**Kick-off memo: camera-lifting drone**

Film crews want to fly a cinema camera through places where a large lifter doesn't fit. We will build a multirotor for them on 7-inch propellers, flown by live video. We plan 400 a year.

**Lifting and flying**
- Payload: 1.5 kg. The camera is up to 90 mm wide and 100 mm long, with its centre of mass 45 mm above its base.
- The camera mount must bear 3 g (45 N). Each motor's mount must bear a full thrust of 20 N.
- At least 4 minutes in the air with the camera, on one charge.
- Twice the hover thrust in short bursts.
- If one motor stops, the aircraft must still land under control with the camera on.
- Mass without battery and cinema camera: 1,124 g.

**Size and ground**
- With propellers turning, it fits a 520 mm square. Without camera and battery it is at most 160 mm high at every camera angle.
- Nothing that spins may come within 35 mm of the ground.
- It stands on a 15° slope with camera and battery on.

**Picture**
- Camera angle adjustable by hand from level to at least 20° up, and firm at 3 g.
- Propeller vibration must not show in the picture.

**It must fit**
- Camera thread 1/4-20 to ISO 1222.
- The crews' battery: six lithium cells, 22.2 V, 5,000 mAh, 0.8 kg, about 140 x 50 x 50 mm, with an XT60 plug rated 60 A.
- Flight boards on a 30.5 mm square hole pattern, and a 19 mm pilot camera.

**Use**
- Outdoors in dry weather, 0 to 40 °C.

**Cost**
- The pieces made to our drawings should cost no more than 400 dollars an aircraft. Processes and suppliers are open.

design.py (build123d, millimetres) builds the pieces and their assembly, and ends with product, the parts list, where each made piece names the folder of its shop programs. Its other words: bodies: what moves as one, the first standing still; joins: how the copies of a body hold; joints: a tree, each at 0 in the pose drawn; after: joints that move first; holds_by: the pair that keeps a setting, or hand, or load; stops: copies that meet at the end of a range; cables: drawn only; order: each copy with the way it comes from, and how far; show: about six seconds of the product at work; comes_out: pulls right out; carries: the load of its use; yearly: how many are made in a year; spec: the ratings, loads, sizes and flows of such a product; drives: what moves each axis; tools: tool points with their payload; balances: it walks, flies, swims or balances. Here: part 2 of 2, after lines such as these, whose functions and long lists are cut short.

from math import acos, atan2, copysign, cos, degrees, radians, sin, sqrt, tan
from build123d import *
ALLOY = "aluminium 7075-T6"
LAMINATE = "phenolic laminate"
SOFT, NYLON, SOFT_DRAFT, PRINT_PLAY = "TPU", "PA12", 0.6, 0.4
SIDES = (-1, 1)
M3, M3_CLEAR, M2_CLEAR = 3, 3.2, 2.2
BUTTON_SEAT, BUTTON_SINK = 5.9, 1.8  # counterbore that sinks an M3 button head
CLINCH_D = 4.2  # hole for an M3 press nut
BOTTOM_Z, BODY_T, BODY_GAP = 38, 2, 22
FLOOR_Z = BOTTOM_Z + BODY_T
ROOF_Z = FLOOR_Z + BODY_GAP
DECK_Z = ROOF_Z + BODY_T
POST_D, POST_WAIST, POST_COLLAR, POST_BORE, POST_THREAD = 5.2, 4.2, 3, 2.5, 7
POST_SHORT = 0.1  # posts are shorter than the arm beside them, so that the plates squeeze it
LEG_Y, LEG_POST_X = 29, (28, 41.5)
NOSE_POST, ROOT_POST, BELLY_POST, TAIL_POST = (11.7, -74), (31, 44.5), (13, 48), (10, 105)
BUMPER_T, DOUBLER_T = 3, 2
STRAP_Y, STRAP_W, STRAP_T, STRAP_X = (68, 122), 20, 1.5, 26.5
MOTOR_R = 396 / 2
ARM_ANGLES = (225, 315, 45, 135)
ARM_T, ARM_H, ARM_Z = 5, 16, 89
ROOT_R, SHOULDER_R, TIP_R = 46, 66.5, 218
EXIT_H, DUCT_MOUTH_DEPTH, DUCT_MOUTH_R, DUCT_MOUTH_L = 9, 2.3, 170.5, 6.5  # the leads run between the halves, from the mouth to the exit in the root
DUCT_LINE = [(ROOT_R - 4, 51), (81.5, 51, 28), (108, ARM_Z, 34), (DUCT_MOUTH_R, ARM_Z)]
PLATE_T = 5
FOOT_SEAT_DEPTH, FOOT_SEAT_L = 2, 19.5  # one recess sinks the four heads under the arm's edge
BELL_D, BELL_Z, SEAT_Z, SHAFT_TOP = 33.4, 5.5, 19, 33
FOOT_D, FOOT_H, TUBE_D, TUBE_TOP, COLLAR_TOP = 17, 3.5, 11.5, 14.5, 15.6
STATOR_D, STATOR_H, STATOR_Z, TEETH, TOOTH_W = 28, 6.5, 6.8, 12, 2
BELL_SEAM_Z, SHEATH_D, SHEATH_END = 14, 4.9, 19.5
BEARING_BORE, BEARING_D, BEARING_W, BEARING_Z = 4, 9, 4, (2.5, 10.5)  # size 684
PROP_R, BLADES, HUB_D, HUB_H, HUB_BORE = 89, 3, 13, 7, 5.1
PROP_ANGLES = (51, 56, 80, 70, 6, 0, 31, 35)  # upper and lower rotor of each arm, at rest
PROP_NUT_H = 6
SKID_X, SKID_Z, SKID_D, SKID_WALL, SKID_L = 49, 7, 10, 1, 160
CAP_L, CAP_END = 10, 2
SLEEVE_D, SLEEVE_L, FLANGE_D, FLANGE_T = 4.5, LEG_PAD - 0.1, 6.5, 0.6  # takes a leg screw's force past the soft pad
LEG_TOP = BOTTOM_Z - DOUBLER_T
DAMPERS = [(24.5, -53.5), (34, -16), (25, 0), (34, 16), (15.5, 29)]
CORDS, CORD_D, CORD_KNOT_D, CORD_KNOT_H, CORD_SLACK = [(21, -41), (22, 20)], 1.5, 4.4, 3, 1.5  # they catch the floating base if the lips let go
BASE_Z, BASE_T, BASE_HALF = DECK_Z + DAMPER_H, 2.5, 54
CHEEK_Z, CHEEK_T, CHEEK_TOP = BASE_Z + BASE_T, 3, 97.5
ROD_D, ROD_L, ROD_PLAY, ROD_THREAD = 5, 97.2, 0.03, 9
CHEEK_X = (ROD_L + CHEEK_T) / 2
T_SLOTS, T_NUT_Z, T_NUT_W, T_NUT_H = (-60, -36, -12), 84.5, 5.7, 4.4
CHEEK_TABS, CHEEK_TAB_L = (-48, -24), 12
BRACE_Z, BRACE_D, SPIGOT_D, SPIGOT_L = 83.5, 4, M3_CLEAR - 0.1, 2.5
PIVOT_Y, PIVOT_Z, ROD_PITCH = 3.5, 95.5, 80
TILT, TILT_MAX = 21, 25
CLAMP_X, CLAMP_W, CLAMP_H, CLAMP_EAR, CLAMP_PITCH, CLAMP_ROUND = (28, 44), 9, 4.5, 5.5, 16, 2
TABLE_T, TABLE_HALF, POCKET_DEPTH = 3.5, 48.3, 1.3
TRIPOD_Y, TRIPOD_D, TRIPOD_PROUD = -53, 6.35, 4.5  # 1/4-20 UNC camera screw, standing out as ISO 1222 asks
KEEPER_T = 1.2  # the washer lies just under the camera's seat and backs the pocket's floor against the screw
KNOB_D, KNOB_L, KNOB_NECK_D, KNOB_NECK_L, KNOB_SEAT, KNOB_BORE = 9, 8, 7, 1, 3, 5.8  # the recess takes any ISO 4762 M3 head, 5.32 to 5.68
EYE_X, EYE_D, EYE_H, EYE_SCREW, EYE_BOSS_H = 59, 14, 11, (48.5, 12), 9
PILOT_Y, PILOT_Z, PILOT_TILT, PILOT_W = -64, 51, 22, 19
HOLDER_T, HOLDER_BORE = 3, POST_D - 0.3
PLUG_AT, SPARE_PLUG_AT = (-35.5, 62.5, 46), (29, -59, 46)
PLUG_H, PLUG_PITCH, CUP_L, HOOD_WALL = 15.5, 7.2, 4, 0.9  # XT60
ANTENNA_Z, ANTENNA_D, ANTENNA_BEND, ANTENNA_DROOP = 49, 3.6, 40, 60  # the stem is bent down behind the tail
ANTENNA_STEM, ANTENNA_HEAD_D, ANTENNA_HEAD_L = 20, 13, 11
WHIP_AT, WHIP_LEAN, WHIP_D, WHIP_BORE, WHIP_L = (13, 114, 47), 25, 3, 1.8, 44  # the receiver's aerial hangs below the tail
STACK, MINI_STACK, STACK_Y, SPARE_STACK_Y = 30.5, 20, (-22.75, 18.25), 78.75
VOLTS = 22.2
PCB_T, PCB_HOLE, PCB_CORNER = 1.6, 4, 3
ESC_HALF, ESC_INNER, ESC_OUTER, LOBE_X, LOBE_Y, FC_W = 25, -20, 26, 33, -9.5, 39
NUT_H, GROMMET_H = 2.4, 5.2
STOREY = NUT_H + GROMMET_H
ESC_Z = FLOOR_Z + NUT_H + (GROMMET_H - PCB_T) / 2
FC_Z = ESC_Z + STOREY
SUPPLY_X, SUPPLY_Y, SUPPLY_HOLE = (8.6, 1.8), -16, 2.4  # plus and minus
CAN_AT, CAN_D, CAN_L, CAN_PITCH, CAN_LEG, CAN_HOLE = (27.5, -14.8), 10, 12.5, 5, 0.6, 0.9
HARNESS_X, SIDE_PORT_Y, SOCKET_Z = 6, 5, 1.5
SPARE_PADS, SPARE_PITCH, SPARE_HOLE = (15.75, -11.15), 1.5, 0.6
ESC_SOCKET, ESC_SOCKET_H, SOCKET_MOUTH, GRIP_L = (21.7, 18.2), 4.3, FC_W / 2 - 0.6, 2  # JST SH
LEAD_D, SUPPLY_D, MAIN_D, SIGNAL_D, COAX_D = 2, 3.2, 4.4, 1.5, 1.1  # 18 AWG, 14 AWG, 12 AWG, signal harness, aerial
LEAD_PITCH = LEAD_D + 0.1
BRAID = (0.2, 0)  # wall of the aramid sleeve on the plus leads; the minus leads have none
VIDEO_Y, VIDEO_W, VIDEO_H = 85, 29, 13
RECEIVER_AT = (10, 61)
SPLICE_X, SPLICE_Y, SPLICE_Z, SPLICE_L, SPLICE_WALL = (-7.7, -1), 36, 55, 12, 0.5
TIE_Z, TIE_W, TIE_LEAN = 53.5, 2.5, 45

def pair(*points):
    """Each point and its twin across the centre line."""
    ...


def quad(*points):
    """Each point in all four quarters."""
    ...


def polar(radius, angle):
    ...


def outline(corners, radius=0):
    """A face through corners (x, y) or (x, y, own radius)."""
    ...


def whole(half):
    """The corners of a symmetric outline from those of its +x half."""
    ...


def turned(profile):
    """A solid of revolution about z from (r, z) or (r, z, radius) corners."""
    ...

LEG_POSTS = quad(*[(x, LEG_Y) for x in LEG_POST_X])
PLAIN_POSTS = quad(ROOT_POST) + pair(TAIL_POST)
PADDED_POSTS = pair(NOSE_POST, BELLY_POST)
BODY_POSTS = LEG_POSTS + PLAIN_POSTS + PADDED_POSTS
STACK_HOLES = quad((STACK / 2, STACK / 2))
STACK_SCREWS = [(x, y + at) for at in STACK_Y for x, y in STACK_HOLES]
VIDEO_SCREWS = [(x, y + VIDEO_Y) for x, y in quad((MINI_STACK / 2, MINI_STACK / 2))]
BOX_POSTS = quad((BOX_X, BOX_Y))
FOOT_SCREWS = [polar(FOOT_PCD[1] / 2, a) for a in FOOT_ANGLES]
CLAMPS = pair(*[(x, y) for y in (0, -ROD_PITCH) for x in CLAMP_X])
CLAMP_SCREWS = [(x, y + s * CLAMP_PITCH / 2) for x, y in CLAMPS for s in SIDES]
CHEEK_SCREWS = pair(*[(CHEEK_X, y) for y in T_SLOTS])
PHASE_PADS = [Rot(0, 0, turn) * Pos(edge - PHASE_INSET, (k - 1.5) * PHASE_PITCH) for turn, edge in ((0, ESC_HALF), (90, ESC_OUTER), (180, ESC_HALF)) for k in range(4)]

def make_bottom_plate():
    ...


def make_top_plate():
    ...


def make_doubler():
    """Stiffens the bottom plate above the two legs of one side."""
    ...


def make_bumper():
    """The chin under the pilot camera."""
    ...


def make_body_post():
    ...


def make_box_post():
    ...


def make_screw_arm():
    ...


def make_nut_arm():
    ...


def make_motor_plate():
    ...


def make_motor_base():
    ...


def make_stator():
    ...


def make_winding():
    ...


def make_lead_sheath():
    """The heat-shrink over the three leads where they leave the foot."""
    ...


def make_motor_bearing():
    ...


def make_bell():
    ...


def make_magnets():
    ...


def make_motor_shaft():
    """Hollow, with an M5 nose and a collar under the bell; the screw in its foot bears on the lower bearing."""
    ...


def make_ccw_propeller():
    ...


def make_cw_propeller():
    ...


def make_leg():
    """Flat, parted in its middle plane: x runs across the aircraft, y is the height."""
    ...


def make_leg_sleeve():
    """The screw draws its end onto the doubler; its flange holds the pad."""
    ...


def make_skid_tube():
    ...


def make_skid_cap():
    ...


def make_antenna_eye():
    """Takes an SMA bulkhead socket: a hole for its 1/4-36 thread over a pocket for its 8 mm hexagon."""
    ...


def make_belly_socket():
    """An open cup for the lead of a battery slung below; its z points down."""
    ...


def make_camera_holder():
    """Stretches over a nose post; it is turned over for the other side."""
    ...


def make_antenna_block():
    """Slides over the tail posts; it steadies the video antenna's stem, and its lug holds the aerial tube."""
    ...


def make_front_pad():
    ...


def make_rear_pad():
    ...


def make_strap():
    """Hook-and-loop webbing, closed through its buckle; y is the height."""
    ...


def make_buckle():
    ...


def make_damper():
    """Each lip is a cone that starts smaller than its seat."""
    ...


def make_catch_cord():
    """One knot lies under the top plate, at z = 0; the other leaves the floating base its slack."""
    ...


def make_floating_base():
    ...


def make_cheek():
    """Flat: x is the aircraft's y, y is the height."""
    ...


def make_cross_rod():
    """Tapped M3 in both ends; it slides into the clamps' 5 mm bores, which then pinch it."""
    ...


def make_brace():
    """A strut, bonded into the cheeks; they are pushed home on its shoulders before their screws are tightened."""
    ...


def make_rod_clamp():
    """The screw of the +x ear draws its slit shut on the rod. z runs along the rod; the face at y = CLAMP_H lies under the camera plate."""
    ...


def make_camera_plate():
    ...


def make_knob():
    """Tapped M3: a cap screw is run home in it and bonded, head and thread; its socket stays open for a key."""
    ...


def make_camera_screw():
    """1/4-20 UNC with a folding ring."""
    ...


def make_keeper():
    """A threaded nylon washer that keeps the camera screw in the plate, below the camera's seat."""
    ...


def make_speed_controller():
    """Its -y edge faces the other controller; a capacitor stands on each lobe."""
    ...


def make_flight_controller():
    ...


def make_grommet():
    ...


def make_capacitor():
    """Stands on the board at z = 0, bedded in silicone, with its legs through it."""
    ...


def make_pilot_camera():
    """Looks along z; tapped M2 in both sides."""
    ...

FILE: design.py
def make_lens():
    return turned([(0, 7.5), (6, 7.5), (6, 10), (7, 10.5), (7, 14.5), (6.5, 15), (4, 15), (3.5, 14.3), (0, 15.2)])


def make_video_unit():
    with BuildPart() as unit:
        with BuildSketch():
            RectangleRounded(VIDEO_W, VIDEO_W, 3)
        extrude(amount=VIDEO_H)
        with Locations((0, 0, VIDEO_H)):
            with GridLocations(3, 0, 8, 1):
                Box(1.5, VIDEO_W, 3, mode=Mode.SUBTRACT)
        with Locations(quad((MINI_STACK / 2, MINI_STACK / 2))):
            Cylinder(1, 10, mode=Mode.SUBTRACT)
        with Locations(Plane.XZ.offset(-VIDEO_W / 2) * Pos(0, ANTENNA_Z - FLOOR_Z)):
            Cylinder(ANTENNA_D / 2, 6, mode=Mode.SUBTRACT)
    return unit.part


def make_video_antenna():
    """Runs along y from the unit's rear face; its head hangs free behind and below both plates, in sight of the pilot."""
    way, knee = Vector(0, *polar(1, -ANTENNA_DROOP)), Vector(0, ANTENNA_BEND)
    neck, r = knee + way * ANTENNA_STEM, ANTENNA_HEAD_D / 2
    with BuildPart() as antenna:
        with BuildLine() as stem:
            FilletPolyline((0, -3), knee, neck, radius=15)
        with BuildSketch(Plane.XZ.offset(3)):
            Circle(ANTENNA_D / 2)
        sweep(path=stem.line)
        add(Plane(neck, z_dir=way) * turned([(0, -3), (ANTENNA_D / 2 + 0.5, -3), (r, 0, 1), (r, ANTENNA_HEAD_L, 2), (0, ANTENNA_HEAD_L)]))
    return antenna.part


def make_aerial_tube():
    """Hangs from z = 0 and keeps the receiver's aerial straight; its end is capped."""
    r, bore = WHIP_D / 2, WHIP_BORE / 2
    return turned([(bore, 0), (r, 0), (r, -WHIP_L, 1), (0, -WHIP_L), (0, 1 - WHIP_L), (bore, 1 - WHIP_L)])


def make_receiver():
    with BuildPart() as receiver:
        with BuildSketch():
            RectangleRounded(11, 16, 1)
        extrude(amount=3.5)
    return receiver.part


PLUG_SHELL = whole([(4.1, -7.9), (4.1, 5.5), (2, 7.9)])


def make_plug():
    """XT60, pins up; the plus pin is at its square end, -y."""
    with BuildPart() as plug:
        extrude(outline(PLUG_SHELL, 0.8), PLUG_H)
        extrude(Pos(0, 0, PLUG_H - 8) * outline(whole([(3.3, -7), (3.3, 5.1), (1.6, 7)]), 0.5), 8, mode=Mode.SUBTRACT)
        with GridLocations(0, PLUG_PITCH, 1, 2):
            with Locations((0, 0, PLUG_H - 4.5)):
                Cylinder(1.75, 7)
            Cylinder(2.1, CUP_L, align=(Align.CENTER, Align.CENTER, Align.MAX))  # a solder cup for one 12 AWG lead
    return plug.part


def make_plug_hood():
    """A collar up to the plug's mouth, with a room of its own for each solder cup."""
    shell = outline(PLUG_SHELL, 0.8)
    with BuildPart() as hood:
        with BuildSketch(Plane.XY.offset(PLUG_H - 0.5)):
            offset(shell, HOOD_WALL)
        extrude(amount=-PLUG_H - CUP_L - 2.5)
        extrude(shell, PLUG_H, mode=Mode.SUBTRACT)
        with BuildSketch():  # the leads leave toward the body
            with Locations((2, -PLUG_PITCH / 2), (2, PLUG_PITCH / 2)):
                RectangleRounded(9, MAIN_D + 0.8, 1.5)
        extrude(amount=-CUP_L - 2, mode=Mode.SUBTRACT)
    return hood.part


def make_splice():
    """Along y: one 12 AWG lead goes in at +y, and two of 14 AWG come out one above the other"""
    with BuildPart() as splice:
        with BuildSketch(Plane.XZ):
            SlotOverall(2 * (SUPPLY_D + SPLICE_WALL), MAIN_D + 2 * SPLICE_WALL, rotation=90)
        extrude(amount=SPLICE_L / 2, both=True)
        fillet(splice.edges().group_by(Axis.Y)[0] + splice.edges().group_by(Axis.Y)[-1], SPLICE_WALL)
    return splice.part


def make_spare_plug():
    """A four-pole JST SH housing with its grip wings; it looks to -y."""
    with BuildPart() as plug:
        extrude(outline(whole([(2.5, -2.5), (2.5, 1.3), (3.5, 1.3), (3.5, 2.5)])), 1.4, both=True)
    return plug.part


def make_signal_plug(poles):
    """The end of a keyed JST SH housing that stands out of its socket's mouth at y = 0"""
    half = (poles + 1) / 2
    with BuildPart() as plug:
        extrude(outline(whole([(half, 0), (half, GRIP_L - 1.2), (half + 1, GRIP_L - 1.2), (half + 1, GRIP_L)])), 1.4, both=True)
    return plug.part


def make_cable_tie():
    """Round the battery leads and a post, so that a pull on the plug misses the solder joints; x = 0 is the post's axis"""
    near, far = SPLICE_X[1] + MAIN_D / 2 + BELLY_POST[0], -POST_WAIST / 2
    with BuildPart() as tie:
        with BuildSketch():
            with Locations(((near + far) / 2, 0)):
                RectangleRounded(near - far + 2, 10.6, 3)
                RectangleRounded(near - far, 8.6, 2, mode=Mode.SUBTRACT)
        extrude(amount=TIE_W / 2, both=True)
        with Locations(((near + far) / 2, 6.6)):
            Box(4.5, 3.6, 4.5)
    return tie.part


# ---------------------------------------------------------------- standard parts

def socket_screw(d, length, head, key):
    with BuildPart() as screw:
        add(turned([(0, -length), (0.38 * d, -length), (d / 2, 0.12 * d - length), (d / 2, 0), *head, (0, head[-1][1])]))
        with BuildSketch(Plane.XY.offset(head[-1][1])):
            RegularPolygon(key / 2, 6, major_radius=False)
        extrude(amount=-0.55 * head[-1][1], mode=Mode.SUBTRACT)
    return screw.part


def make_button_screw(length):
    return socket_screw(M3, length, [(2.85, 0), (2.85, 0.3), (2.3, 1.15, 2), (1.3, 1.65)], 2)


def make_cap_screw(d, length):
    head = {2: 3.8, 3: 5.5}[d] / 2
    return socket_screw(d, length, [(head, 0), (head, 0.9 * d), (head - 0.08 * d, d)], d - 0.5)


def nut(d, flats, height, ring=0, flange=0):
    with BuildPart() as body:
        with BuildSketch():
            RegularPolygon(flats / 2, 6, major_radius=False)
        extrude(amount=height)
        if ring:
            add(turned([(0, height), (0.47 * flats, height), (0.47 * flats, height + ring - 0.5), (0.4 * flats, height + ring), (0, height + ring)]))
        if flange:
            add(turned([(0, 0), (flange / 2, 0), (flange / 2, 0.7), (flats / 2 - 0.2, 1.5), (0, 1.5)]))
        Hole(d / 2)
    return body.part


def make_nut():
    return nut(M3, 5.5, NUT_H)


def make_lock_nut():
    return nut(M3, 5.5, NUT_H, ring=1.6)


def make_prop_nut():
    return nut(5, 8, PROP_NUT_H - 1.6, ring=1.6, flange=11)


def make_press_nut():
    return turned([(M3 / 2, -0.9), (CLINCH_D / 2, -0.9), (CLINCH_D / 2, 0), (3.15, 0), (3.15, 1.5), (M3 / 2, 1.5)])


def make_insert():
    return turned([(M3 / 2, -5), (2, -5), (2, 0), (M3 / 2, 0)])


# ---------------------------------------------------------------- places

OVER = Rot(180, 0, 0)
UPRIGHT = Rot(90, 0, 0)  # stands a flat piece up: its y becomes the height
ARMS = [Rot(0, 0, a) for a in ARM_ANGLES]
BOXES = [arm * Pos(MOTOR_R, 0, ARM_Z) for arm in ARMS]
PLATES = [box * flip * Pos(0, 0, ARM_H / 2) for box in BOXES for flip in (Rot(), OVER)]
MOTORS = [plate * Pos(0, 0, PLATE_T) for plate in PLATES]
PROPS = [Pos((motor * Pos(0, 0, SEAT_Z + HUB_H / 2)).position) * Rot(0, 0, a) for motor, a in zip(MOTORS, PROP_ANGLES)]
CCW, CW = (0, 3, 4, 7), (1, 2, 5, 6)  # seen from above
ROTORS = [f"{corner} {level} rotor" for corner in ("front left", "front right", "rear right", "rear left") for level in ("upper", "lower")]
PLATFORM = Pos(0, PIVOT_Y, PIVOT_Z) * Rot(-TILT, 0, 0)
TABLE = PLATFORM * Pos(0, 0, CLAMP_H)
OUTWARD = [Rot(0, 90 * s, 0) for s in SIDES]
KNOBS = [PLATFORM * Pos(0, -ROD_PITCH, 0) * out * Pos(0, 0, ROD_L / 2 + CHEEK_T) for out in OUTWARD]
HALF_TURNS = [Rot(0, 0, 180), Rot()]
ESCS = [Pos(0, y, ESC_Z) * turn for y, turn in zip(STACK_Y, HALF_TURNS)]
FC = Pos(0, STACK_Y[0], FC_Z)
ESC_PORTS = [place * Pos(*ESC_SOCKET, PCB_T + ESC_SOCKET_H) * Rot(0, 0, 90) * UPRIGHT for place in ESCS]
*FC_PORTS, VIDEO_PORT, RADIO_PORT = [FC * Rot(0, 0, turn) * Pos(x, SOCKET_MOUTH, PCB_T + SOCKET_Z) for turn, x in ((180, HARNESS_X), (0, HARNESS_X), (0, -HARNESS_X), (-90, -SIDE_PORT_Y))]
CLAMP_PLACES = [PLATFORM * Pos(x, y, 0) * Rot(0, 0, 90 if y else -90) * UPRIGHT for x, y in CLAMPS]
WHIP = Pos(WHIP_AT) * Rot(WHIP_LEAN, 0, 0)
TIE = Pos(-BELLY_POST[0], BELLY_POST[1], TIE_Z) * Rot(TIE_LEAN, 0, 0)
PILOT = Pos(0, PILOT_Y, PILOT_Z) * Rot(90 - PILOT_TILT, 0, 0)

if __name__ == "__main__":
    button = {length: make_button_screw(length) for length in (6, 8, 10, 12, 16, 22)}
    cap_8, cap_10, cap_12, cap_16, small_cap = *(make_cap_screw(M3, length) for length in (8, 10, 12, 16)), make_cap_screw(2, 6)
    body_post, box_post, screw_arm, nut_arm, motor_plate = make_body_post(), make_box_post(), make_screw_arm(), make_nut_arm(), make_motor_plate()
    motor_base, stator, winding, bearing = make_motor_base(), make_stator(), make_winding(), make_motor_bearing()
    bell, magnets, shaft, ccw, cw = make_bell(), make_magnets(), make_motor_shaft(), make_ccw_propeller(), make_cw_propeller()
    doubler, leg, tube, skid_cap, eye, holder = make_doubler(), make_leg(), make_skid_tube(), make_skid_cap(), make_antenna_eye(), make_camera_holder()
    damper, cheek, rod, brace, clamp, knob = make_damper(), make_cheek(), make_cross_rod(), make_brace(), make_rod_clamp(), make_knob()
    strap, buckle, esc, grommet, capacitor = make_strap(), make_buckle(), make_speed_controller(), make_grommet(), make_capacitor()
    plain_nut, lock_nut, prop_nut, press_nut, insert = make_nut(), make_lock_nut(), make_prop_nut(), make_press_nut(), make_insert()
    sleeve, sheath, splice, harness_plug, cord = make_leg_sleeve(), make_lead_sheath(), make_splice(), make_signal_plug(8), make_catch_cord()
    stack_tops = [FLOOR_Z + STOREY * count for count in (2, 1) for _ in STACK_HOLES]
    assembly = Compound(children=[
        Pos(0, 0, BOTTOM_Z) * make_bottom_plate(),  # Bottom plate-1
        Pos(0, 0, ROOF_Z) * make_top_plate(),  # Top plate-1
        *[Pos(0, 0, LEG_TOP) * turn * doubler for turn in HALF_TURNS],  # Doubler
        Pos(0, 0, BOTTOM_Z - BUMPER_T) * make_bumper(),  # Bumper-1
        *[Pos(x, y, FLOOR_Z + POST_SHORT / 2) * body_post for x, y in BODY_POSTS],  # Body post
        *[Pos(x, y, DECK_Z) * button[8] for x, y in BODY_POSTS],  # Top screw
        *[Pos(x, y, LEG_TOP - SLEEVE_L - FLANGE_T) * sleeve for x, y in LEG_POSTS],  # Leg sleeve
        *[Pos(x, y, LEG_TOP - SLEEVE_L - FLANGE_T) * OVER * button[12] for x, y in LEG_POSTS],  # Leg screw
        *[Pos(x, y, BOTTOM_Z) * OVER * cap_8 for x, y in PLAIN_POSTS],  # Bottom screw
        *[Pos(x, y, BOTTOM_Z - BUMPER_T) * OVER * cap_10 for x, y in PADDED_POSTS],  # Fitting screw
        *[arm * Pos(0, ARM_T, 0) * UPRIGHT * screw_arm for arm in ARMS],  # Screw arm
        *[arm * UPRIGHT * nut_arm for arm in ARMS],  # Nut arm
        *[box * Pos(0, -ARM_T, 0) * UPRIGHT * press_nut for box in BOXES],  # Press nut
        *[box * Pos(0, ARM_T, 0) * Rot(-90, 0, 0) * cap_12 for box in BOXES],  # Cross screw
        *[plate * motor_plate for plate in PLATES],  # Motor plate
        *[box * Pos(x, y, (POST_SHORT - ARM_H) / 2) * box_post for box in BOXES for x, y in BOX_POSTS],  # Box post
        *[motor * Pos(x, y) * button[10] for motor in MOTORS for x, y in BOX_POSTS],  # Box screw
        *[plate * Pos(x, y, FOOT_SEAT_DEPTH) * OVER * button[6] for plate in PLATES for x, y in FOOT_SCREWS],  # Motor screw
        *[motor * motor_base for motor in MOTORS],  # Motor base
        *[motor * stator for motor in MOTORS],  # Stator
        *[motor * winding for motor in MOTORS],  # Winding
        *[motor * sheath for motor in MOTORS],  # Lead sheath
        *[motor * Pos(0, 0, z) * bearing for motor in MOTORS for z in BEARING_Z],  # Motor bearing
        *[motor * bell for motor in MOTORS],  # Bell
        *[motor * magnets for motor in MOTORS],  # Magnets
        *[motor * shaft for motor in MOTORS],  # Motor shaft
        *[PROPS[m] * ccw for m in CCW],  # CCW propeller
        *[PROPS[m] * cw for m in CW],  # CW propeller
        *[motor * Pos(0, 0, SEAT_Z + HUB_H) * prop_nut for motor in MOTORS],  # Prop nut
        *[Pos(0, s * LEG_Y, 0) * turn * UPRIGHT * leg for turn in HALF_TURNS for s in SIDES],  # Leg
        *[Pos(s * SKID_X, 0, SKID_Z) * UPRIGHT * tube for s in SIDES],  # Skid tube
        *[Pos(x, y, SKID_Z) * Rot(90 if y > 0 else -90, 0, 0) * skid_cap for x, y in quad((SKID_X, SKID_L / 2 + CAP_END))],  # Skid cap
        Pos(0, 0, BOTTOM_Z) * Rot(0, 180, 0) * make_belly_socket(),  # Belly socket-1
        *[Pos(0, 0, DECK_Z) * turn * eye for turn in HALF_TURNS],  # Antenna eye
        *[Pos(x, y, DECK_Z + EYE_BOSS_H) * insert for x, y in quad(EYE_SCREW)],  # Insert
        *[Pos(x, y, ROOF_Z) * OVER * button[10] for x, y in quad(EYE_SCREW)],  # Eye screw
        Pos(0, 0, DECK_Z) * make_front_pad(),  # Front pad-1
        Pos(0, 0, DECK_Z) * make_rear_pad(),  # Rear pad-1
        *[Pos(0, y, 0) * UPRIGHT * strap for y in STRAP_Y],  # Strap
        *[Pos(0, y, 0) * UPRIGHT * buckle for y in STRAP_Y],  # Buckle
        *[Pos(x, y, DECK_Z) * damper for x, y in pair(*DAMPERS)],  # Damper
        Pos(0, 0, BASE_Z) * make_floating_base(),  # Floating base-1
        *[Pos(x, y, ROOF_Z) * cord for x, y in pair(*CORDS)],  # Catch cord
        *[Pos(s * CHEEK_X, 0, 0) * Rot(0, 0, 90) * UPRIGHT * cheek for s in SIDES],  # Cheek

        *[Pos(x, y, T_NUT_Z) * lock_nut for x, y in CHEEK_SCREWS],  # Cheek nut
        *[Pos(x, y, BASE_Z) * OVER * button[12] for x, y in CHEEK_SCREWS],  # Cheek screw
        *[Pos(-ROD_L / 2, y, BRACE_Z) * OUTWARD[1] * brace for y in CHEEK_TABS],  # Brace
        *[PLATFORM * Pos(-ROD_L / 2, y, 0) * OUTWARD[1] * rod for y in (0, -ROD_PITCH)],  # Cross rod
        *[PLATFORM * out * Pos(0, 0, ROD_L / 2 + CHEEK_T) * button[10] for out in OUTWARD],  # Pivot screw
        TABLE * make_camera_plate(),  # Camera plate-1
        *[place * clamp for place in CLAMP_PLACES],  # Rod clamp
        *[TABLE * Pos(x, y, -CLAMP_EAR) * OVER * press_nut for x, y in CLAMP_SCREWS],  # Clamp nut
        *[TABLE * Pos(x, y, TABLE_T - BUTTON_SINK) * button[10] for x, y in CLAMP_SCREWS],  # Clamp screw
        *[place * knob for place in KNOBS],  # Knob
        *[place * Pos(0, 0, KNOB_L - KNOB_SEAT) * cap_16 for place in KNOBS],  # Knob screw
        TABLE * Pos(0, TRIPOD_Y) * OVER * make_camera_screw(),  # Camera screw-1
        TABLE * Pos(0, TRIPOD_Y, TABLE_T - POCKET_DEPTH) * make_keeper(),  # Keeper-1
        *[place * esc for place in ESCS],  # Speed controller
        *[place * Pos(x, y, PCB_T) * capacitor for place in ESCS for x, y in pair(CAN_AT)],  # Capacitor
        FC * make_flight_controller(),  # Flight controller-1
        *[Pos(x, y, BOTTOM_Z) * OVER * button[22] for x, y in STACK_SCREWS[:4]],  # Long stack screw
        *[Pos(x, y, BOTTOM_Z) * OVER * button[16] for x, y in STACK_SCREWS[4:]],  # Short stack screw
        *[Pos(x, y, FLOOR_Z) * plain_nut for x, y in STACK_SCREWS],  # Stack nut
        *[Pos(x, y, FLOOR_Z + STOREY) * plain_nut for x, y in STACK_SCREWS[:4]],  # Stack nut
        *[Pos(x, y, z) * lock_nut for (x, y), z in zip(STACK_SCREWS, stack_tops)],  # Board nut
        *[Pos(x, y, FLOOR_Z + NUT_H) * grommet for x, y in STACK_SCREWS],  # Grommet
        *[Pos(x, y, FLOOR_Z + STOREY + NUT_H) * grommet for x, y in STACK_SCREWS[:4]],  # Grommet
        PILOT * make_pilot_camera(),  # Pilot camera-1
        PILOT * make_lens(),  # Lens-1
        *[Pos(0, 0, PILOT_Z) * Rot(0, a, 0) * holder for a in (180, 0)],  # Camera holder
        *[Pos(0, PILOT_Y, PILOT_Z) * out * Pos(0, 0, PILOT_W / 2 + HOLDER_T) * small_cap for out in OUTWARD],  # Pilot screw
        Pos(0, VIDEO_Y, FLOOR_Z) * make_video_unit(),  # Video unit-1
        *[Pos(x, y, BOTTOM_Z) * OVER * small_cap for x, y in VIDEO_SCREWS],  # Video screw
        Pos(0, VIDEO_Y + VIDEO_W / 2, ANTENNA_Z) * make_video_antenna(),  # Video antenna-1
        Pos(0, TAIL_POST[1], FLOOR_Z) * make_antenna_block(),  # Antenna block-1
        Pos(*RECEIVER_AT, FLOOR_Z) * make_receiver(),  # Receiver-1
        WHIP * make_aerial_tube(),  # Aerial tube-1
        Pos(*PLUG_AT) * make_plug(),  # Battery plug-1
        Pos(*PLUG_AT) * make_plug_hood(),  # Plug hood-1
        *[Pos(x, SPLICE_Y, SPLICE_Z) * splice for x in SPLICE_X],  # Splice
        TIE * make_cable_tie(),  # Cable tie-1
        Pos(*SPARE_PLUG_AT) * make_spare_plug(),  # Spare plug-1
        *[place * harness_plug for place in ESC_PORTS + FC_PORTS],  # Harness plug
        VIDEO_PORT * make_signal_plug(6),  # Video plug-1
        RADIO_PORT * make_signal_plug(4),  # Radio plug-1
    ])


# ---------------------------------------------------------------- product

def copies(name, first, last=None):
    return [f"{name}-{k}" for k in range(first, (last or first) + 1)]


def made(name, material, finish):
    return {name: {"folder": name.lower().replace(" ", "_"), "material": material, "finish": finish}}


def thread(male, d, pitch, start, end):
    return {"male": male, "d": d, "pitch": pitch, "from": list(start), "to": list(end)}


CARBON, BLACK, ANODISED, STEEL = "#2a2a2c plastic", "black plastic", "black anodised", "stainless steel"
MOTOR = "brushless outrunner motor 2806.5, 1300 rpm/V, 22.2 V 45 A"
CAMERA = "digital FPV camera, 19 mm"
PLUG = "battery plug XT60 male with hood, 60 A, 180 A in bursts"
PIECES = {}
for name in ("Bottom plate", "Top plate", "Screw arm", "Nut arm", "Motor plate", "Floating base"):
    PIECES |= made(name, ALLOY, ANODISED)
for name in ("Doubler", "Bumper", "Cheek", "Camera plate", "Skid tube"):
    PIECES |= made(name, LAMINATE, CARBON)
for name in ("Body post", "Cross rod", "Brace", "Rod clamp", "Knob"):
    PIECES |= made(name, "aluminium 6061-T6", ANODISED)
for name in ("Leg", "Skid cap", "Camera holder"):
    PIECES |= made(name, SOFT, BLACK)
for name in ("Antenna eye", "Belly socket", "Antenna block"):
    PIECES |= made(name, NYLON, BLACK)
for name, poles in (("Harness plug", 8), ("Video plug", 6), ("Radio plug", 4), ("Spare plug", 4)):
    PIECES[name] = {"bought": f"plug JST SH {poles}-pole on a lead, 1 A", "material": "PA6", "finish": "white plastic", "grams": 0.1}
for hand in ("CCW", "CW"):
    PIECES[f"{hand} propeller"] = {"bought": f"three-blade propeller 7 x 4, {hand}, balanced, 5 mm bore", "material": "PC", "finish": "#17121f plastic", "grams": 8}
for name in ("Front pad", "Rear pad"):
    PIECES |= made(name, "rubber CR", "black rubber")
for name in ("Speed controller", "Flight controller"):
    PIECES |= made(name, "FR4", BLACK)
PIECES |= made("Box post", "aluminium 6061-T6", "aluminium") | made("Leg sleeve", "aluminium 6061-T6", ANODISED) | made("Damper", "silicone", "black rubber")
PIECES |= {
    "Top screw": {"bought": "ISO7380 M3x8", "finish": STEEL},
    "Leg screw": {"bought": "ISO7380 M3x12", "finish": STEEL},
    "Bottom screw": {"bought": "ISO4762 M3x8", "finish": STEEL},
    "Fitting screw": {"bought": "ISO4762 M3x10", "finish": STEEL},
    "Cross screw": {"bought": "ISO4762 M3x12", "finish": "blackened steel"},
    "Press nut": {"bought": "CLINCH M3", "finish": "blackened steel"},
    "Box screw": {"bought": "ISO7380 M3x10", "finish": "blackened steel"},
    "Motor screw": {"bought": "ISO7380 M3x6", "finish": "blackened steel"},
    "Eye screw": {"bought": "ISO7380 M3x10", "finish": STEEL},
    "Insert": {"bought": "INSERT M3x5"},
    "Cheek screw": {"bought": "ISO7380 M3x12", "finish": STEEL},
    "Cheek nut": {"bought": "ISO10511 M3", "finish": STEEL},
    "Pivot screw": {"bought": "ISO7380 M3x10", "finish": STEEL},
    "Clamp screw": {"bought": "ISO7380 M3x10", "finish": STEEL},
    "Clamp nut": {"bought": "CLINCH M3", "finish": STEEL},
    "Knob screw": {"bought": "ISO4762 M3x16", "finish": STEEL},
    "Long stack screw": {"bought": "ISO7380 M3x22", "finish": STEEL},
    "Short stack screw": {"bought": "ISO7380 M3x16", "finish": STEEL},
    "Stack nut": {"bought": "ISO4032 M3"},
    "Board nut": {"bought": "ISO10511 M3"},
    "Pilot screw": {"bought": "ISO4762 M2x6", "finish": "blackened steel"},
    "Video screw": {"bought": "ISO4762 M2x6", "finish": "blackened steel"},
    "Prop nut": {"bought": "flanged nylon-insert lock nut M5, low", "material": "steel C45", "finish": "nickel", "grams": 1.6, "threads": [thread(False, 5, 0.8, (0, 0, 0), (0, 0, PROP_NUT_H))]},
    "Motor base": {"bought": MOTOR, "material": "aluminium 7075-T6", "finish": ANODISED, "grams": 4, "threads": [thread(False, M3, 0.5, (x, y, 0), (x, y, FOOT_H)) for x, y in FOOT_SCREWS]},
    "Stator": {"bought": MOTOR, "material": "electrical steel M270-35A", "finish": "dark grey paint", "grams": 13},
    "Winding": {"bought": MOTOR, "material": "copper", "finish": "copper", "grams": 9},
    "Lead sheath": {"bought": MOTOR, "material": "PVC", "finish": "black rubber", "grams": 0.1},
    "Motor bearing": {"bought": MOTOR, "material": "bearing steel 100Cr6", "finish": "steel", "grams": 0.9},
    "Bell": {"bought": MOTOR, "material": "aluminium 7075-T6", "finish": ANODISED, "grams": 8},
    "Magnets": {"bought": MOTOR, "material": "neodymium", "finish": "nickel", "grams": 5.5},
    "Motor shaft": {"bought": MOTOR, "material": "titanium grade 2", "finish": "steel", "grams": 1.8, "threads": [thread(True, 5, 0.8, (0, 0, SEAT_Z + 4), (0, 0, SHAFT_TOP))]},
    "Strap": {"bought": "hook-and-loop battery strap 20 x 300 with buckle", "material": "fabric", "finish": "black fabric", "grams": 6, "flexible": True},
    "Buckle": {"bought": "hook-and-loop battery strap 20 x 300 with buckle", "material": "stainless steel 304", "finish": "chrome", "grams": 1.4},
    # sold as a pair: the washer runs off the thread onto a plain neck and lies loose there, so that the screw turns freely
    "Camera screw": {"bought": "D-ring camera screw 1/4-20 UNC", "material": "stainless steel 304", "finish": STEEL, "grams": 6, "threads": [thread(True, TRIPOD_D, 1.27, (0, 0, 0), (0, 0, -TABLE_T - TRIPOD_PROUD))]},
    "Keeper": {"bought": "nylon retaining washer 1/4-20", "material": "PA6", "finish": "white plastic", "grams": 0.2, "threads": [thread(False, TRIPOD_D, 1.27, (0, 0, 0), (0, 0, KEEPER_T))]},
    "Grommet": {"bought": "soft-mount grommet M3 for a 4 mm board hole", "material": "silicone", "finish": "#3c8fd0 rubber", "grams": 0.1},
    "Capacitor": {"bought": "polymer hybrid capacitor 150 uF 50 V, 4 A ripple, 10 x 12.5", "material": "aluminium 5052-H32", "finish": BLACK, "grams": 1.6},
    "Pilot camera": {"bought": CAMERA, "material": "aluminium 6061-T6", "finish": "aluminium", "grams": 6,
                     "threads": [thread(False, 2, 0.4, (s * PILOT_W / 2, 0, 0), (s * (PILOT_W / 2 - 4), 0, 0)) for s in SIDES]},
    "Lens": {"bought": CAMERA, "material": "glass", "finish": BLACK, "grams": 3},
    "Video unit": {"bought": "digital video transmitter 5.8 GHz, 7.4 to 26.4 V 7 W", "material": "aluminium 6061-T6", "finish": "grey paint", "grams": 19,
                   "threads": [thread(False, 2, 0.4, (x, y - VIDEO_Y, 0), (x, y - VIDEO_Y, 5)) for x, y in VIDEO_SCREWS]},
    "Video antenna": {"bought": "omnidirectional antenna 5.8 GHz on a pliable stem, MMCX plug", "material": "PC", "finish": BLACK, "grams": 4},
    "Aerial tube": {"bought": "capped plastic tube 3 x 1.8, cut to 44", "material": "PVC", "finish": BLACK, "grams": 0.2},
    "Receiver": {"bought": "radio receiver 2.4 GHz, 5 V 0.5 W, in heat-shrink", "material": "PVC", "finish": BLACK, "grams": 1.5},
    "Battery plug": {"bought": PLUG, "material": "PA6", "finish": "#f08a1c plastic", "grams": 3.5},
    "Plug hood": {"bought": PLUG, "material": "PA6", "finish": BLACK, "grams": 1.5},
    "Splice": {"bought": "solder splice in heat-shrink, 12 AWG to two 14 AWG", "material": "copper", "finish": "black rubber", "grams": 1},
    "Cable tie": {"bought": "cable tie 2.5 x 100, trimmed", "material": "PA6", "finish": BLACK, "grams": 0.2, "flexible": True},
    "Catch cord": {"bought": "braided nylon cord 1.5 mm, 400 N, 20% stretch at break", "material": "fabric", "finish": "black fabric", "grams": 0.1, "flexible": True},
}


def cable(corners, d, finish="black rubber"):
    """A lead on the frame through corners (x, y, z) or (x, y, z, bend radius)."""
    spots = [Vector(c[:3]) for c in corners]
    through = [(spots[0], spots[1] - spots[0])]
    for a, b, c, given in zip(spots, spots[1:], spots[2:], corners[1:]):
        come, go = (b - a).normalized(), (c - b).normalized()
        reach = (given[3] if len(given) > 3 else 3.2 * d) * tan(radians(come.get_angle(go)) / 2)
        through += [(b - come * reach, come), (b + go * reach, go)]
    through.append((spots[-1], spots[-1] - spots[-2]))
    return {"d": d, "finish": finish, "through": [["frame", [round(v, 2) for v in p], [round(v, 3) for v in way.normalized()]] for p, way in through]}


def motor_lead(m, phase):
    """From the winding of motor m through the arm's duct to its pad; upper motors hang on the front controller."""
    (sx, sy), up = (round(v) for v in polar(2 ** 0.5, ARM_ANGLES[m // 2])), -1 if m % 2 else 1
    near, half = sy * up < 0, LEAD_PITCH / 2
    column, row = -half if near else half, -LEAD_PITCH * phase * up
    along = lambda r, side, z, *bend: (sx * (r + side) / 2 ** 0.5, sy * (r - side) / 2 ** 0.5, z, *bend)
    (_, duct_z), (knee_r, _, knee), (crest_r, _, crest), _ = DUCT_LINE
    drop, lean, level = DUCT_MOUTH_R + LEAD_PITCH * phase, row * tan(atan2(ARM_Z - duct_z, crest_r - knee_r) / 2), duct_z + row
    side, lift = polar(1.2, 90 + copysign(120, column) * (phase + 1))  # bundled in their sheath
    foot = ARM_Z + up * (ARM_H / 2 + PLATE_T + SHEATH_D / 2 + lift)
    order = 1 - phase * up
    x, y, _ = PHASE_PADS[3 * near + order].position
    pad = (sx * x, STACK_Y[m % 2] - up * y, ESC_Z + PCB_T + LEAD_D / 2)
    corners = [along(MOTOR_R - FOOT_D / 2, side, foot), along(drop, side, foot), along(drop, column, ARM_Z + row),
               along(crest_r - lean, column, ARM_Z + row, crest + row), along(knee_r - lean, column, level, knee - row)]
    if not near:  # flat along the body's side, outside the capacitors and below the USB plug's way
        lane, flat = LOBE_X + 1.2 + LEAD_PITCH * order, pad[2] + 1.6 * (1 - sy)
        corners += [along(lane * 2 ** 0.5 - column, column, level), (sx * lane, sy * 24, flat), (sx * lane, pad[1] - up * 0.5, flat)]
    elif not order:
        corners += [along(ROOT_R + 3, column, level), (sx * ESC_HALF, sy * 33.5, level - 1)]
    else:  # round the harness socket to the outer end
        corners += [along(ROOT_R + 2, column, level), (sx * (ESC_HALF - 0.5), pad[1] + sy * 0.6, level - 0.5), (pad[0] + sx * 6, pad[1], pad[2] + 1.7 * order)]
    return cable(corners + [pad], LEAD_D)


POLE_FINISH = ("red fabric", "black rubber")


def main_lead(pole):
    """From a cup of the battery plug, between the belly posts, into its splice."""
    x, y, end = SPLICE_X[pole], PLUG_AT[1] + PLUG_PITCH * (pole - 0.5), SPLICE_Y + SPLICE_L / 2
    return cable([(PLUG_AT[0], y, PLUG_AT[2] - CUP_L + 0.7 - BRAID[pole]), (x, y, 49, 3 * MAIN_D), (x, end + 2, SPLICE_Z, 3 * MAIN_D), (x, end - 2, SPLICE_Z)],
                 MAIN_D + 2 * BRAID[pole], POLE_FINISH[pole])


def supply_lead(esc, pole):
    """From a splice to a speed controller's plus or minus pad."""
    d = SUPPLY_D + 2 * BRAID[pole]
    x, y, z = (ESCS[esc] * Pos(SUPPLY_X[pole], SUPPLY_Y, PCB_T + d / 2)).position
    lane, level, end = SPLICE_X[pole], SPLICE_Z + d * (esc - 0.5), SPLICE_Y - SPLICE_L / 2
    if not esc:  # low over the rear controller
        corners = [(lane, end - 3.5, level), (x - 0.7, 15, z + 1.5)]
    elif pole:
        corners = [(lane, end - 3.5, level)]
    else:  # across both minus leads
        corners = [(lane, end - 10, level), (x - 1, 10, level - 1)]
    return cable([(lane, end + 2, level), *corners, (x, y, z)], d, POLE_FINISH[pole])


def from_plug(place, straight):
    """The start of a harness in its plug, and its first corner."""
    return [tuple((place * Pos(0, y, 0)).position) for y in (GRIP_L / 2, GRIP_L + straight)]


VIDEO_FRONT, OVERHEAD = VIDEO_Y - VIDEO_W / 2, ROOF_Z - 2.5
# Rails: VBAT 22.2 V (25.2 V full) from the user's 6S pack through the XT60 plug, 48 A in mean flight, on 12 AWG leads that fork into a 14 AWG pair for each speed controller.
#   The motor supply has no fuse, as is usual on such aircraft; aramid braid guards the plus leads. Each motor has its own shunt, read by its own processor, which holds it to 45 A for 3 s and then 20 A.
#   The flight controller reads both boards' sums and scales all eight throttles alike, so the aircraft stays level: 160 A for 3 s and then 60 A, within the plug's ratings.
#   A surge diode on each speed controller clamps at 39 V at 45 A; VBAT reaches only 40 V switches, 50 V capacitors and regulators of 60 V or more.
#   On each speed controller 10 V 0.1 A for the gate drivers, 3.3 V 0.05 A for the processors and current amplifiers, and a 1 A fuse before the harness;
#   on the flight controller 12 V 0.6 A to the video unit and its camera, 5 V 0.5 A for the receiver and for the 3.3 V 0.3 A of processor and sensors.
# Motors: the four upper ones on the front speed controller, the four lower ones on the rear one, three 18 AWG silicone leads each, soldered as on all such aircraft.
#   There are no brakes or encoders: the controllers read the back-EMF and brake electrically.
# Signals: an eight-wire harness to each speed controller (VBAT, ground, four throttles, current, telemetry), six wires to the video unit,
#   four to the receiver, four to a spare serial plug that hangs free, a coaxial lead from the pilot camera, and the receiver's aerial.
#   Disarming, the failsafe or pulling the plug stops the motors.
CABLES = [motor_lead(m, phase) for m in range(len(MOTORS)) for phase in (-1, 0, 1)]
CABLES += [main_lead(pole) for pole in (0, 1)] + [supply_lead(esc, pole) for esc in (0, 1) for pole in (0, 1)] + [
    cable([*from_plug(ESC_PORTS[0], 5), (-18, -50.5, 57), *from_plug(FC_PORTS[0], 7)[::-1]], SIGNAL_D, "yellow rubber"),
    cable([*from_plug(ESC_PORTS[1], 6), (14, 14, 58), *from_plug(FC_PORTS[1], 5)[::-1]], SIGNAL_D, "yellow rubber"),
    cable([*from_plug(VIDEO_PORT, 3), (0, 12, OVERHEAD), (2.5, 30, OVERHEAD), (2.5, 54, OVERHEAD), (2.5, 65, 50), (2.5, VIDEO_FRONT, 50)], SIGNAL_D, "white rubber"),
    cable([(-4, PILOT_Y + 3.6, PILOT_Z - 1.4), (-3, -55, 50), (0, -49, OVERHEAD), (5, 30, OVERHEAD), (5, 54, OVERHEAD), (6, 65, 50), (6, VIDEO_FRONT, 50)], SIGNAL_D),
    cable([*from_plug(RADIO_PORT, 13.5), (34.3, 11, 56), (24.6, 21, 56.5), (25, 46, 56.5), (22, 59, 42), (RECEIVER_AT[0] + 5.5, 60, 42)], SIGNAL_D, "green rubber"),
    cable([(SPARE_PADS[0], STACK_Y[0] + SPARE_PADS[1], FC_Z + PCB_T + SIGNAL_D / 2), (22.5, -34.5, 56.5), (20, -52, 56), (SPARE_PLUG_AT[0] - 1, -52, SPARE_PLUG_AT[2]), SPARE_PLUG_AT],
          SIGNAL_D, "yellow rubber"),
    cable([(RECEIVER_AT[0] + 5.5, 66, 42), (21, 66, 42), (21, 112, 52), *[tuple((WHIP * Pos(0, 0, z)).position) for z in (5, 2 - WHIP_L)]], COAX_D)]


def put(names, way=None, travel=30, **more):
    return {"put": names, **({"from": [round(v, 4) for v in way], "travel": travel} if way else {}), **more}


def group(name, *steps):
    return {"group": name, "steps": list(steps)}


UP, DOWN, LEFT, RIGHT, FORE, AFT = (0, 0, 1), (0, 0, -1), (-1, 0, 0), (1, 0, 0), (0, -1, 0), (0, 1, 0)
ABOVE_TABLE = Vector(0, *polar(1, 90 - TILT))
MOTOR_NUMBERS = range(1, len(MOTORS) + 1)
# M3 screws that run in aluminium get medium threadlocker and 0.6 N m; the pivot screws, which let the platform tilt under friction, 0.15; the knobs none, and 0.25.
# With the same threadlocker, the two screws through the nylon belly socket get 0.12 N m, the video unit's M2 0.2, and the pilot camera's half a turn past touching.
# A clamp's press nuts are set with a 0.45 mm steel shim in its slit, which keeps the bore to size.
# Clamp screws: 0.6 N m on the solid ears, then 0.15 with threadlocker on the slit ones. Lock nuts: cheeks 0.35, propellers 1.2, boards until the grommets just touch.
# An arm's halves are bonded with epoxy round a draw cord, which then pulls the bare ends of the motor leads through the duct.
# Only the rims at the recess get epoxy, a toughened grade, on scuffed and degreased faces; it cures with the cross screw tight and the root clamped, its tabs standing in a spare bottom plate.
# All heavy leads are soldered once the arms stand, while both speed controllers lie open from above; then the pads are varnished and the flight controller goes on.
ORDER = []
for n in MOTOR_NUMBERS:
    foot = DOWN if n % 2 else UP
    ORDER.append(group(f"motor {n}", put([f"{name}-{n}" for name in ("Motor base", "Stator", "Winding", "Lead sheath", "Bell", "Magnets", "Motor shaft")] + copies("Motor bearing", 2 * n - 1, 2 * n)),
                       put(copies("Motor plate", n), foot), put(copies("Motor screw", 4 * n - 3, 4 * n), foot)))
for n, angle in enumerate(ARM_ANGLES, 1):
    across = Vector(polar(1, angle + 90))
    ORDER += [group(f"arm {n}", put(copies("Nut arm", n)), put(copies("Press nut", n), -across), put(copies("Screw arm", n), across), put(copies("Cross screw", n), across),
                    put([f"@motor {2 * n}"], DOWN), put(copies("Box post", 4 * n - 3, 4 * n), UP), put(copies("Box screw", 8 * n - 3, 8 * n), DOWN),
                    put([f"@motor {2 * n - 1}"], UP), put(copies("Box screw", 8 * n - 7, 8 * n - 4), UP)),
              group(f"leg {n}", put(copies("Leg", n)), put(copies("Leg sleeve", n), DOWN), put(copies("Leg sleeve", n + 4), path=[[0, 0, -3.2], [0, 12, 0]]))]
for n, side in enumerate((LEFT, RIGHT), 1):
    ORDER += [group(f"speed controller {n}", put(copies("Speed controller", n)), put(copies("Capacitor", 2 * n - 1, 2 * n), UP), put(copies("Grommet", 4 * n - 3, 4 * n), UP)),
              group(f"eye {n}", put(copies("Antenna eye", n)), put(copies("Insert", 2 * n - 1, 2 * n), UP)),
              group(f"knob {n}", put(copies("Knob", n)), put(copies("Knob screw", n), side))]
for n in range(1, len(CLAMPS) + 1):
    ORDER.append(group(f"clamp {n}", put(copies("Rod clamp", n)), put(copies("Clamp nut", 2 * n - 1, 2 * n), -ABOVE_TABLE)))
ORDER += [
    group("flight controller", put(["Flight controller-1"]), put(copies("Grommet", 9, 12), UP)),
    group("pilot camera", put(["Pilot camera-1", "Lens-1"]), put(["Camera holder-1"], LEFT), put(["Camera holder-2"], RIGHT), put(["Pilot screw-1"], LEFT), put(["Pilot screw-2"], RIGHT)),
    group("deck", put(["Top plate-1"]), put(["@eye 1"], UP), put(["@eye 2"], UP), put(copies("Eye screw", 1, 4), DOWN), put(copies("Damper", 1, 10), UP),
          put(["Front pad-1", "Rear pad-1"], UP), put(copies("Strap", 1, 2), in_place="threaded"), put(copies("Buckle", 1, 2), RIGHT)),  # the buckles come sewn in
    group("cradle", put(["Cheek-1"]), put(copies("Brace", 1, 2), RIGHT), put(["Cheek-2"], RIGHT), put(["Floating base-1"], DOWN),
          put(copies("Cheek nut", 1, 6)[::2], LEFT), put(copies("Cheek nut", 1, 6)[1::2], RIGHT), put(copies("Cheek screw", 1, 6), DOWN)),
    group("platform", put(["Camera plate-1"]), *[put([f"@clamp {n}"], -ABOVE_TABLE) for n in range(1, len(CLAMPS) + 1)],
          put(copies("Cross rod", 1, 2), RIGHT, 110),  # the rods line the clamps up
          put(copies("Clamp screw", 1, 16), ABOVE_TABLE), put(["Camera screw-1"], -ABOVE_TABLE), put(["Keeper-1"], ABOVE_TABLE)),
    put(["Bottom plate-1"]), put(copies("Long stack screw", 1, 4) + copies("Short stack screw", 1, 4), DOWN), put(copies("Stack nut", 1, 8), UP),
    put(["@speed controller 1"], UP), put(["@speed controller 2"], UP), put(copies("Stack nut", 9, 12) + copies("Board nut", 5, 8), UP),
    put(["Video unit-1", "Receiver-1"], UP), put(copies("Video screw", 1, 4), DOWN),
    put(copies("Body post", 1, len(BODY_POSTS)), UP), put(copies("Bottom screw", 1, 6), DOWN),
    put(copies("Doubler", 1, 2) + ["Bumper-1", "Belly socket-1"], DOWN), put(copies("Fitting screw", 1, 4), DOWN),
    *[put([f"@leg {n}"], DOWN) for n in range(1, 5)], put(copies("Leg screw", 1, 4), DOWN),
    *[put(copies("Leg screw", n), path=[[0, 0, -12.2], [0, -12 if n % 2 else 12, 0]]) for n in range(5, 9)],
    put(["Antenna block-1"], UP), put(["Video antenna-1"], AFT, 50), put(["Aerial tube-1"], Vector(0, *polar(1, WHIP_LEAN - 90))), put(["@pilot camera"], UP),
    *[put([f"@arm {n}"], UP) for n in range(1, 5)], put(["Battery plug-1", "Plug hood-1"], UP), put(["Splice-1"], UP), put(["Splice-2"], UP), put(["Cable tie-1"], in_place="tied"),
    put(["@flight controller"], UP), put(copies("Board nut", 1, 4), UP), put(copies("Harness plug", 1, 2) + ["Spare plug-1"], UP),
    put(["Harness plug-3"], FORE, 5), put(["Harness plug-4", "Video plug-1"], AFT, 5), put(["Radio plug-1"], RIGHT, 5),
    put(["@deck"], UP), put(copies("Top screw", 1, len(BODY_POSTS)), UP),
    put(["@cradle"], UP),  # the lips are drawn through one by one with a loop of cord, before the platform covers them
    put(copies("Catch cord", 1, 4), in_place="tied"),  # their lower knots are tied before the deck goes on, the upper ones here over a 1.5 mm shim
    put(["@platform"], UP), put(["Pivot screw-1"], LEFT), put(["Pivot screw-2"], RIGHT), put(["@knob 1"], LEFT), put(["@knob 2"], RIGHT),
    put(copies("Skid tube", 1, 2), FORE, 130), put(["Skid cap-1", "Skid cap-3"], FORE), put(["Skid cap-2", "Skid cap-4"], AFT)]

PROPELLERS = {m: f"{hand} propeller-{k}" for hand, motors in (("CCW", CCW), ("CW", CW)) for k, m in enumerate(motors, 1)}
for level, way in enumerate((UP, DOWN)):
    ORDER += [put([PROPELLERS[m] for m in range(level, 8, 2)], way), put(copies("Prop nut", 1, 8)[level::2], way)]

SPIN = lambda turns: {name: 360 * turns for name in ROTORS}
KNOB_NAMES = ("left knob", "right knob")
LOOSE, TIGHT = dict.fromkeys(KNOB_NAMES, 180), dict.fromkeys(KNOB_NAMES, 0)

product = {
    "name": "Kopis Cinematic X8 7 inch camera lifter",
    "yearly": 400,
    "pieces": PIECES,
    "bodies": {
        "frame": ["Bottom plate-1"],
        # the camera screw is free to turn in the platform until it is drawn tight
        "platform": ["Camera plate-1", "Camera screw-1", "Keeper-1", *copies("Cross rod", 1, 2), *copies("Pivot screw", 1, 2),
                     *copies("Rod clamp", 1, 8), *copies("Clamp nut", 1, 16), *copies("Clamp screw", 1, 16)],
        **{name: [f"Knob-{n}", f"Knob screw-{n}"] for n, name in enumerate(KNOB_NAMES, 1)},
        **{name: [f"{piece}-{m + 1}" for piece in ("Bell", "Magnets", "Motor shaft", "Prop nut")] + [PROPELLERS[m]] for m, name in enumerate(ROTORS)}},
    "joins": [
        *[[f"Press nut-{n}", f"Nut arm-{n}", "press"] for n in range(1, 5)],  # a hardened clinch nut, for sheet up to 90 HRB; its serrated shank bites in
        *[[f"Screw arm-{n}", f"Nut arm-{n}", "glue"] for n in range(1, 5)],  # epoxy in the recess, on both sides of the duct
        *[[f"Clamp nut-{n}", f"Rod clamp-{(n + 1) // 2}", "press"] for n in range(1, 17)],
        *[[f"Rod clamp-{n}", f"Cross rod-{(n + 3) // 4}", "clamp"] for n in range(1, 9)],
        *[[brace, cheek, "glue"] for brace in copies("Brace", 1, 2) for cheek in copies("Cheek", 1, 2)],
        ["Aerial tube-1", "Antenna block-1", "glue"],
        *[[f"Insert-{n}", f"Antenna eye-{(n + 1) // 2}", "press"] for n in range(1, 5)],  # knurled and set hot
        *[[f"Camera holder-{n}", f"Body post-{BODY_POSTS.index(PADDED_POSTS[n - 1]) + 1}", "press"] for n in (1, 2)],
        *[[f"Skid tube-{(n + 1) // 2}", f"{name}-{n}", "press"] for name in ("Leg", "Skid cap") for n in range(1, 5)],
        *[[f"Knob screw-{n}", f"Knob-{n}", "glue"] for n in (1, 2)],
        *[[f"Capacitor-{n}", f"Speed controller-{(n + 1) // 2}", "solder"] for n in range(1, 5)],
        *[[damper, plate, "snap"] for damper in copies("Damper", 1, 10) for plate in ("Top plate-1", "Floating base-1")],
        ["Cable tie-1", f"Body post-{BODY_POSTS.index(PADDED_POSTS[2]) + 1}", "tie"],
        *[[strap, "Top plate-1", "tie"] for strap in copies("Strap", 1, 2)],  # looped through the deck and shut by hook and loop
        *[[cord, "Top plate-1", "tie"] for cord in copies("Catch cord", 1, 4)],
        ["Video antenna-1", "Video unit-1", "press"],  # an MMCX plug that clicks in and pulls out
        *[[name, plate, "glue"] for name, plate in (("Front pad-1", "Top plate-1"), ("Rear pad-1", "Top plate-1"), ("Receiver-1", "Bottom plate-1"))]],  # adhesive tape
    "joints": [
        *[{"name": name, "type": "hinge", "on": "frame", "moves": name, "at": list((MOTORS[m] * Pos(0, 0, STATOR_Z + STATOR_H / 2)).position),
           "axis": UP if m in CCW else DOWN} for m, name in enumerate(ROTORS)],
        {"name": "tilt", "type": "hinge", "on": "frame", "moves": "platform", "at": [0, PIVOT_Y, PIVOT_Z], "axis": LEFT, "range": [-TILT, TILT_MAX - TILT],
         "after": LOOSE, "holds_by": ["Knob-1", "Cheek-1"]},
        *[{"name": name, "type": "screw", "pitch": 0.5, "on": "platform", "moves": name, "at": list(place.position), "axis": side, "range": [0, 17 * 360], "comes_out": True}
          for name, place, side in zip(KNOB_NAMES, KNOBS, (LEFT, RIGHT))]],
    "stops": [{"joint": "tilt", "at": end, "between": ["Knob screw-1", "Cheek-1"]} for end in (-TILT, TILT_MAX - TILT)],
    # 7.3 mN m an ampere: 20 A steady and 45 A in bursts for each motor, within the supply's sum as listed with the rails; 28860 rpm unloaded, about 21000 with the propeller
    "drives": [{"joint": name, "by": [f"Stator-{n}", f"Bell-{n}"], "rated": 0.15, "peak": 0.33, "speed": 28860 * 6, "brake": False} for n, name in enumerate(ROTORS, 1)],
    "tools": [{"on": "Camera plate-1", "at": list((TABLE * Pos(0, TRIPOD_Y, TABLE_T)).position), "payload_kg": 1.5}],
    "balances": True,
    "carries": [{"on": ["Camera plate-1"], "newtons": 15}, {"on": ["Front pad-1", "Rear pad-1"], "newtons": 8}],
    "cables": CABLES,
    "order": ORDER,
    "show": [{"move": LOOSE, "seconds": 0.5}, {"move": {"tilt": -TILT}, "seconds": 1}, {"move": {"tilt": TILT_MAX - TILT}, "seconds": 1}, {"move": TIGHT, "seconds": 0.5},
             {"move": SPIN(1), "seconds": 1}, {"move": SPIN(7), "seconds": 2.5, "steady": True}],
    "spec": {"grams": 1124, "volts": VOLTS, "mates": [["Bottom plate-1", "holes 30.5"], ["Camera screw-1", "1/4-20"]],
             "loads": [{"on": f"Motor plate-{n}", "newtons": 20, "way": UP} for n in (1, 2)] + [{"on": "Camera plate-1", "newtons": 45, "way": DOWN}]},  # full thrust, and 3 g
}
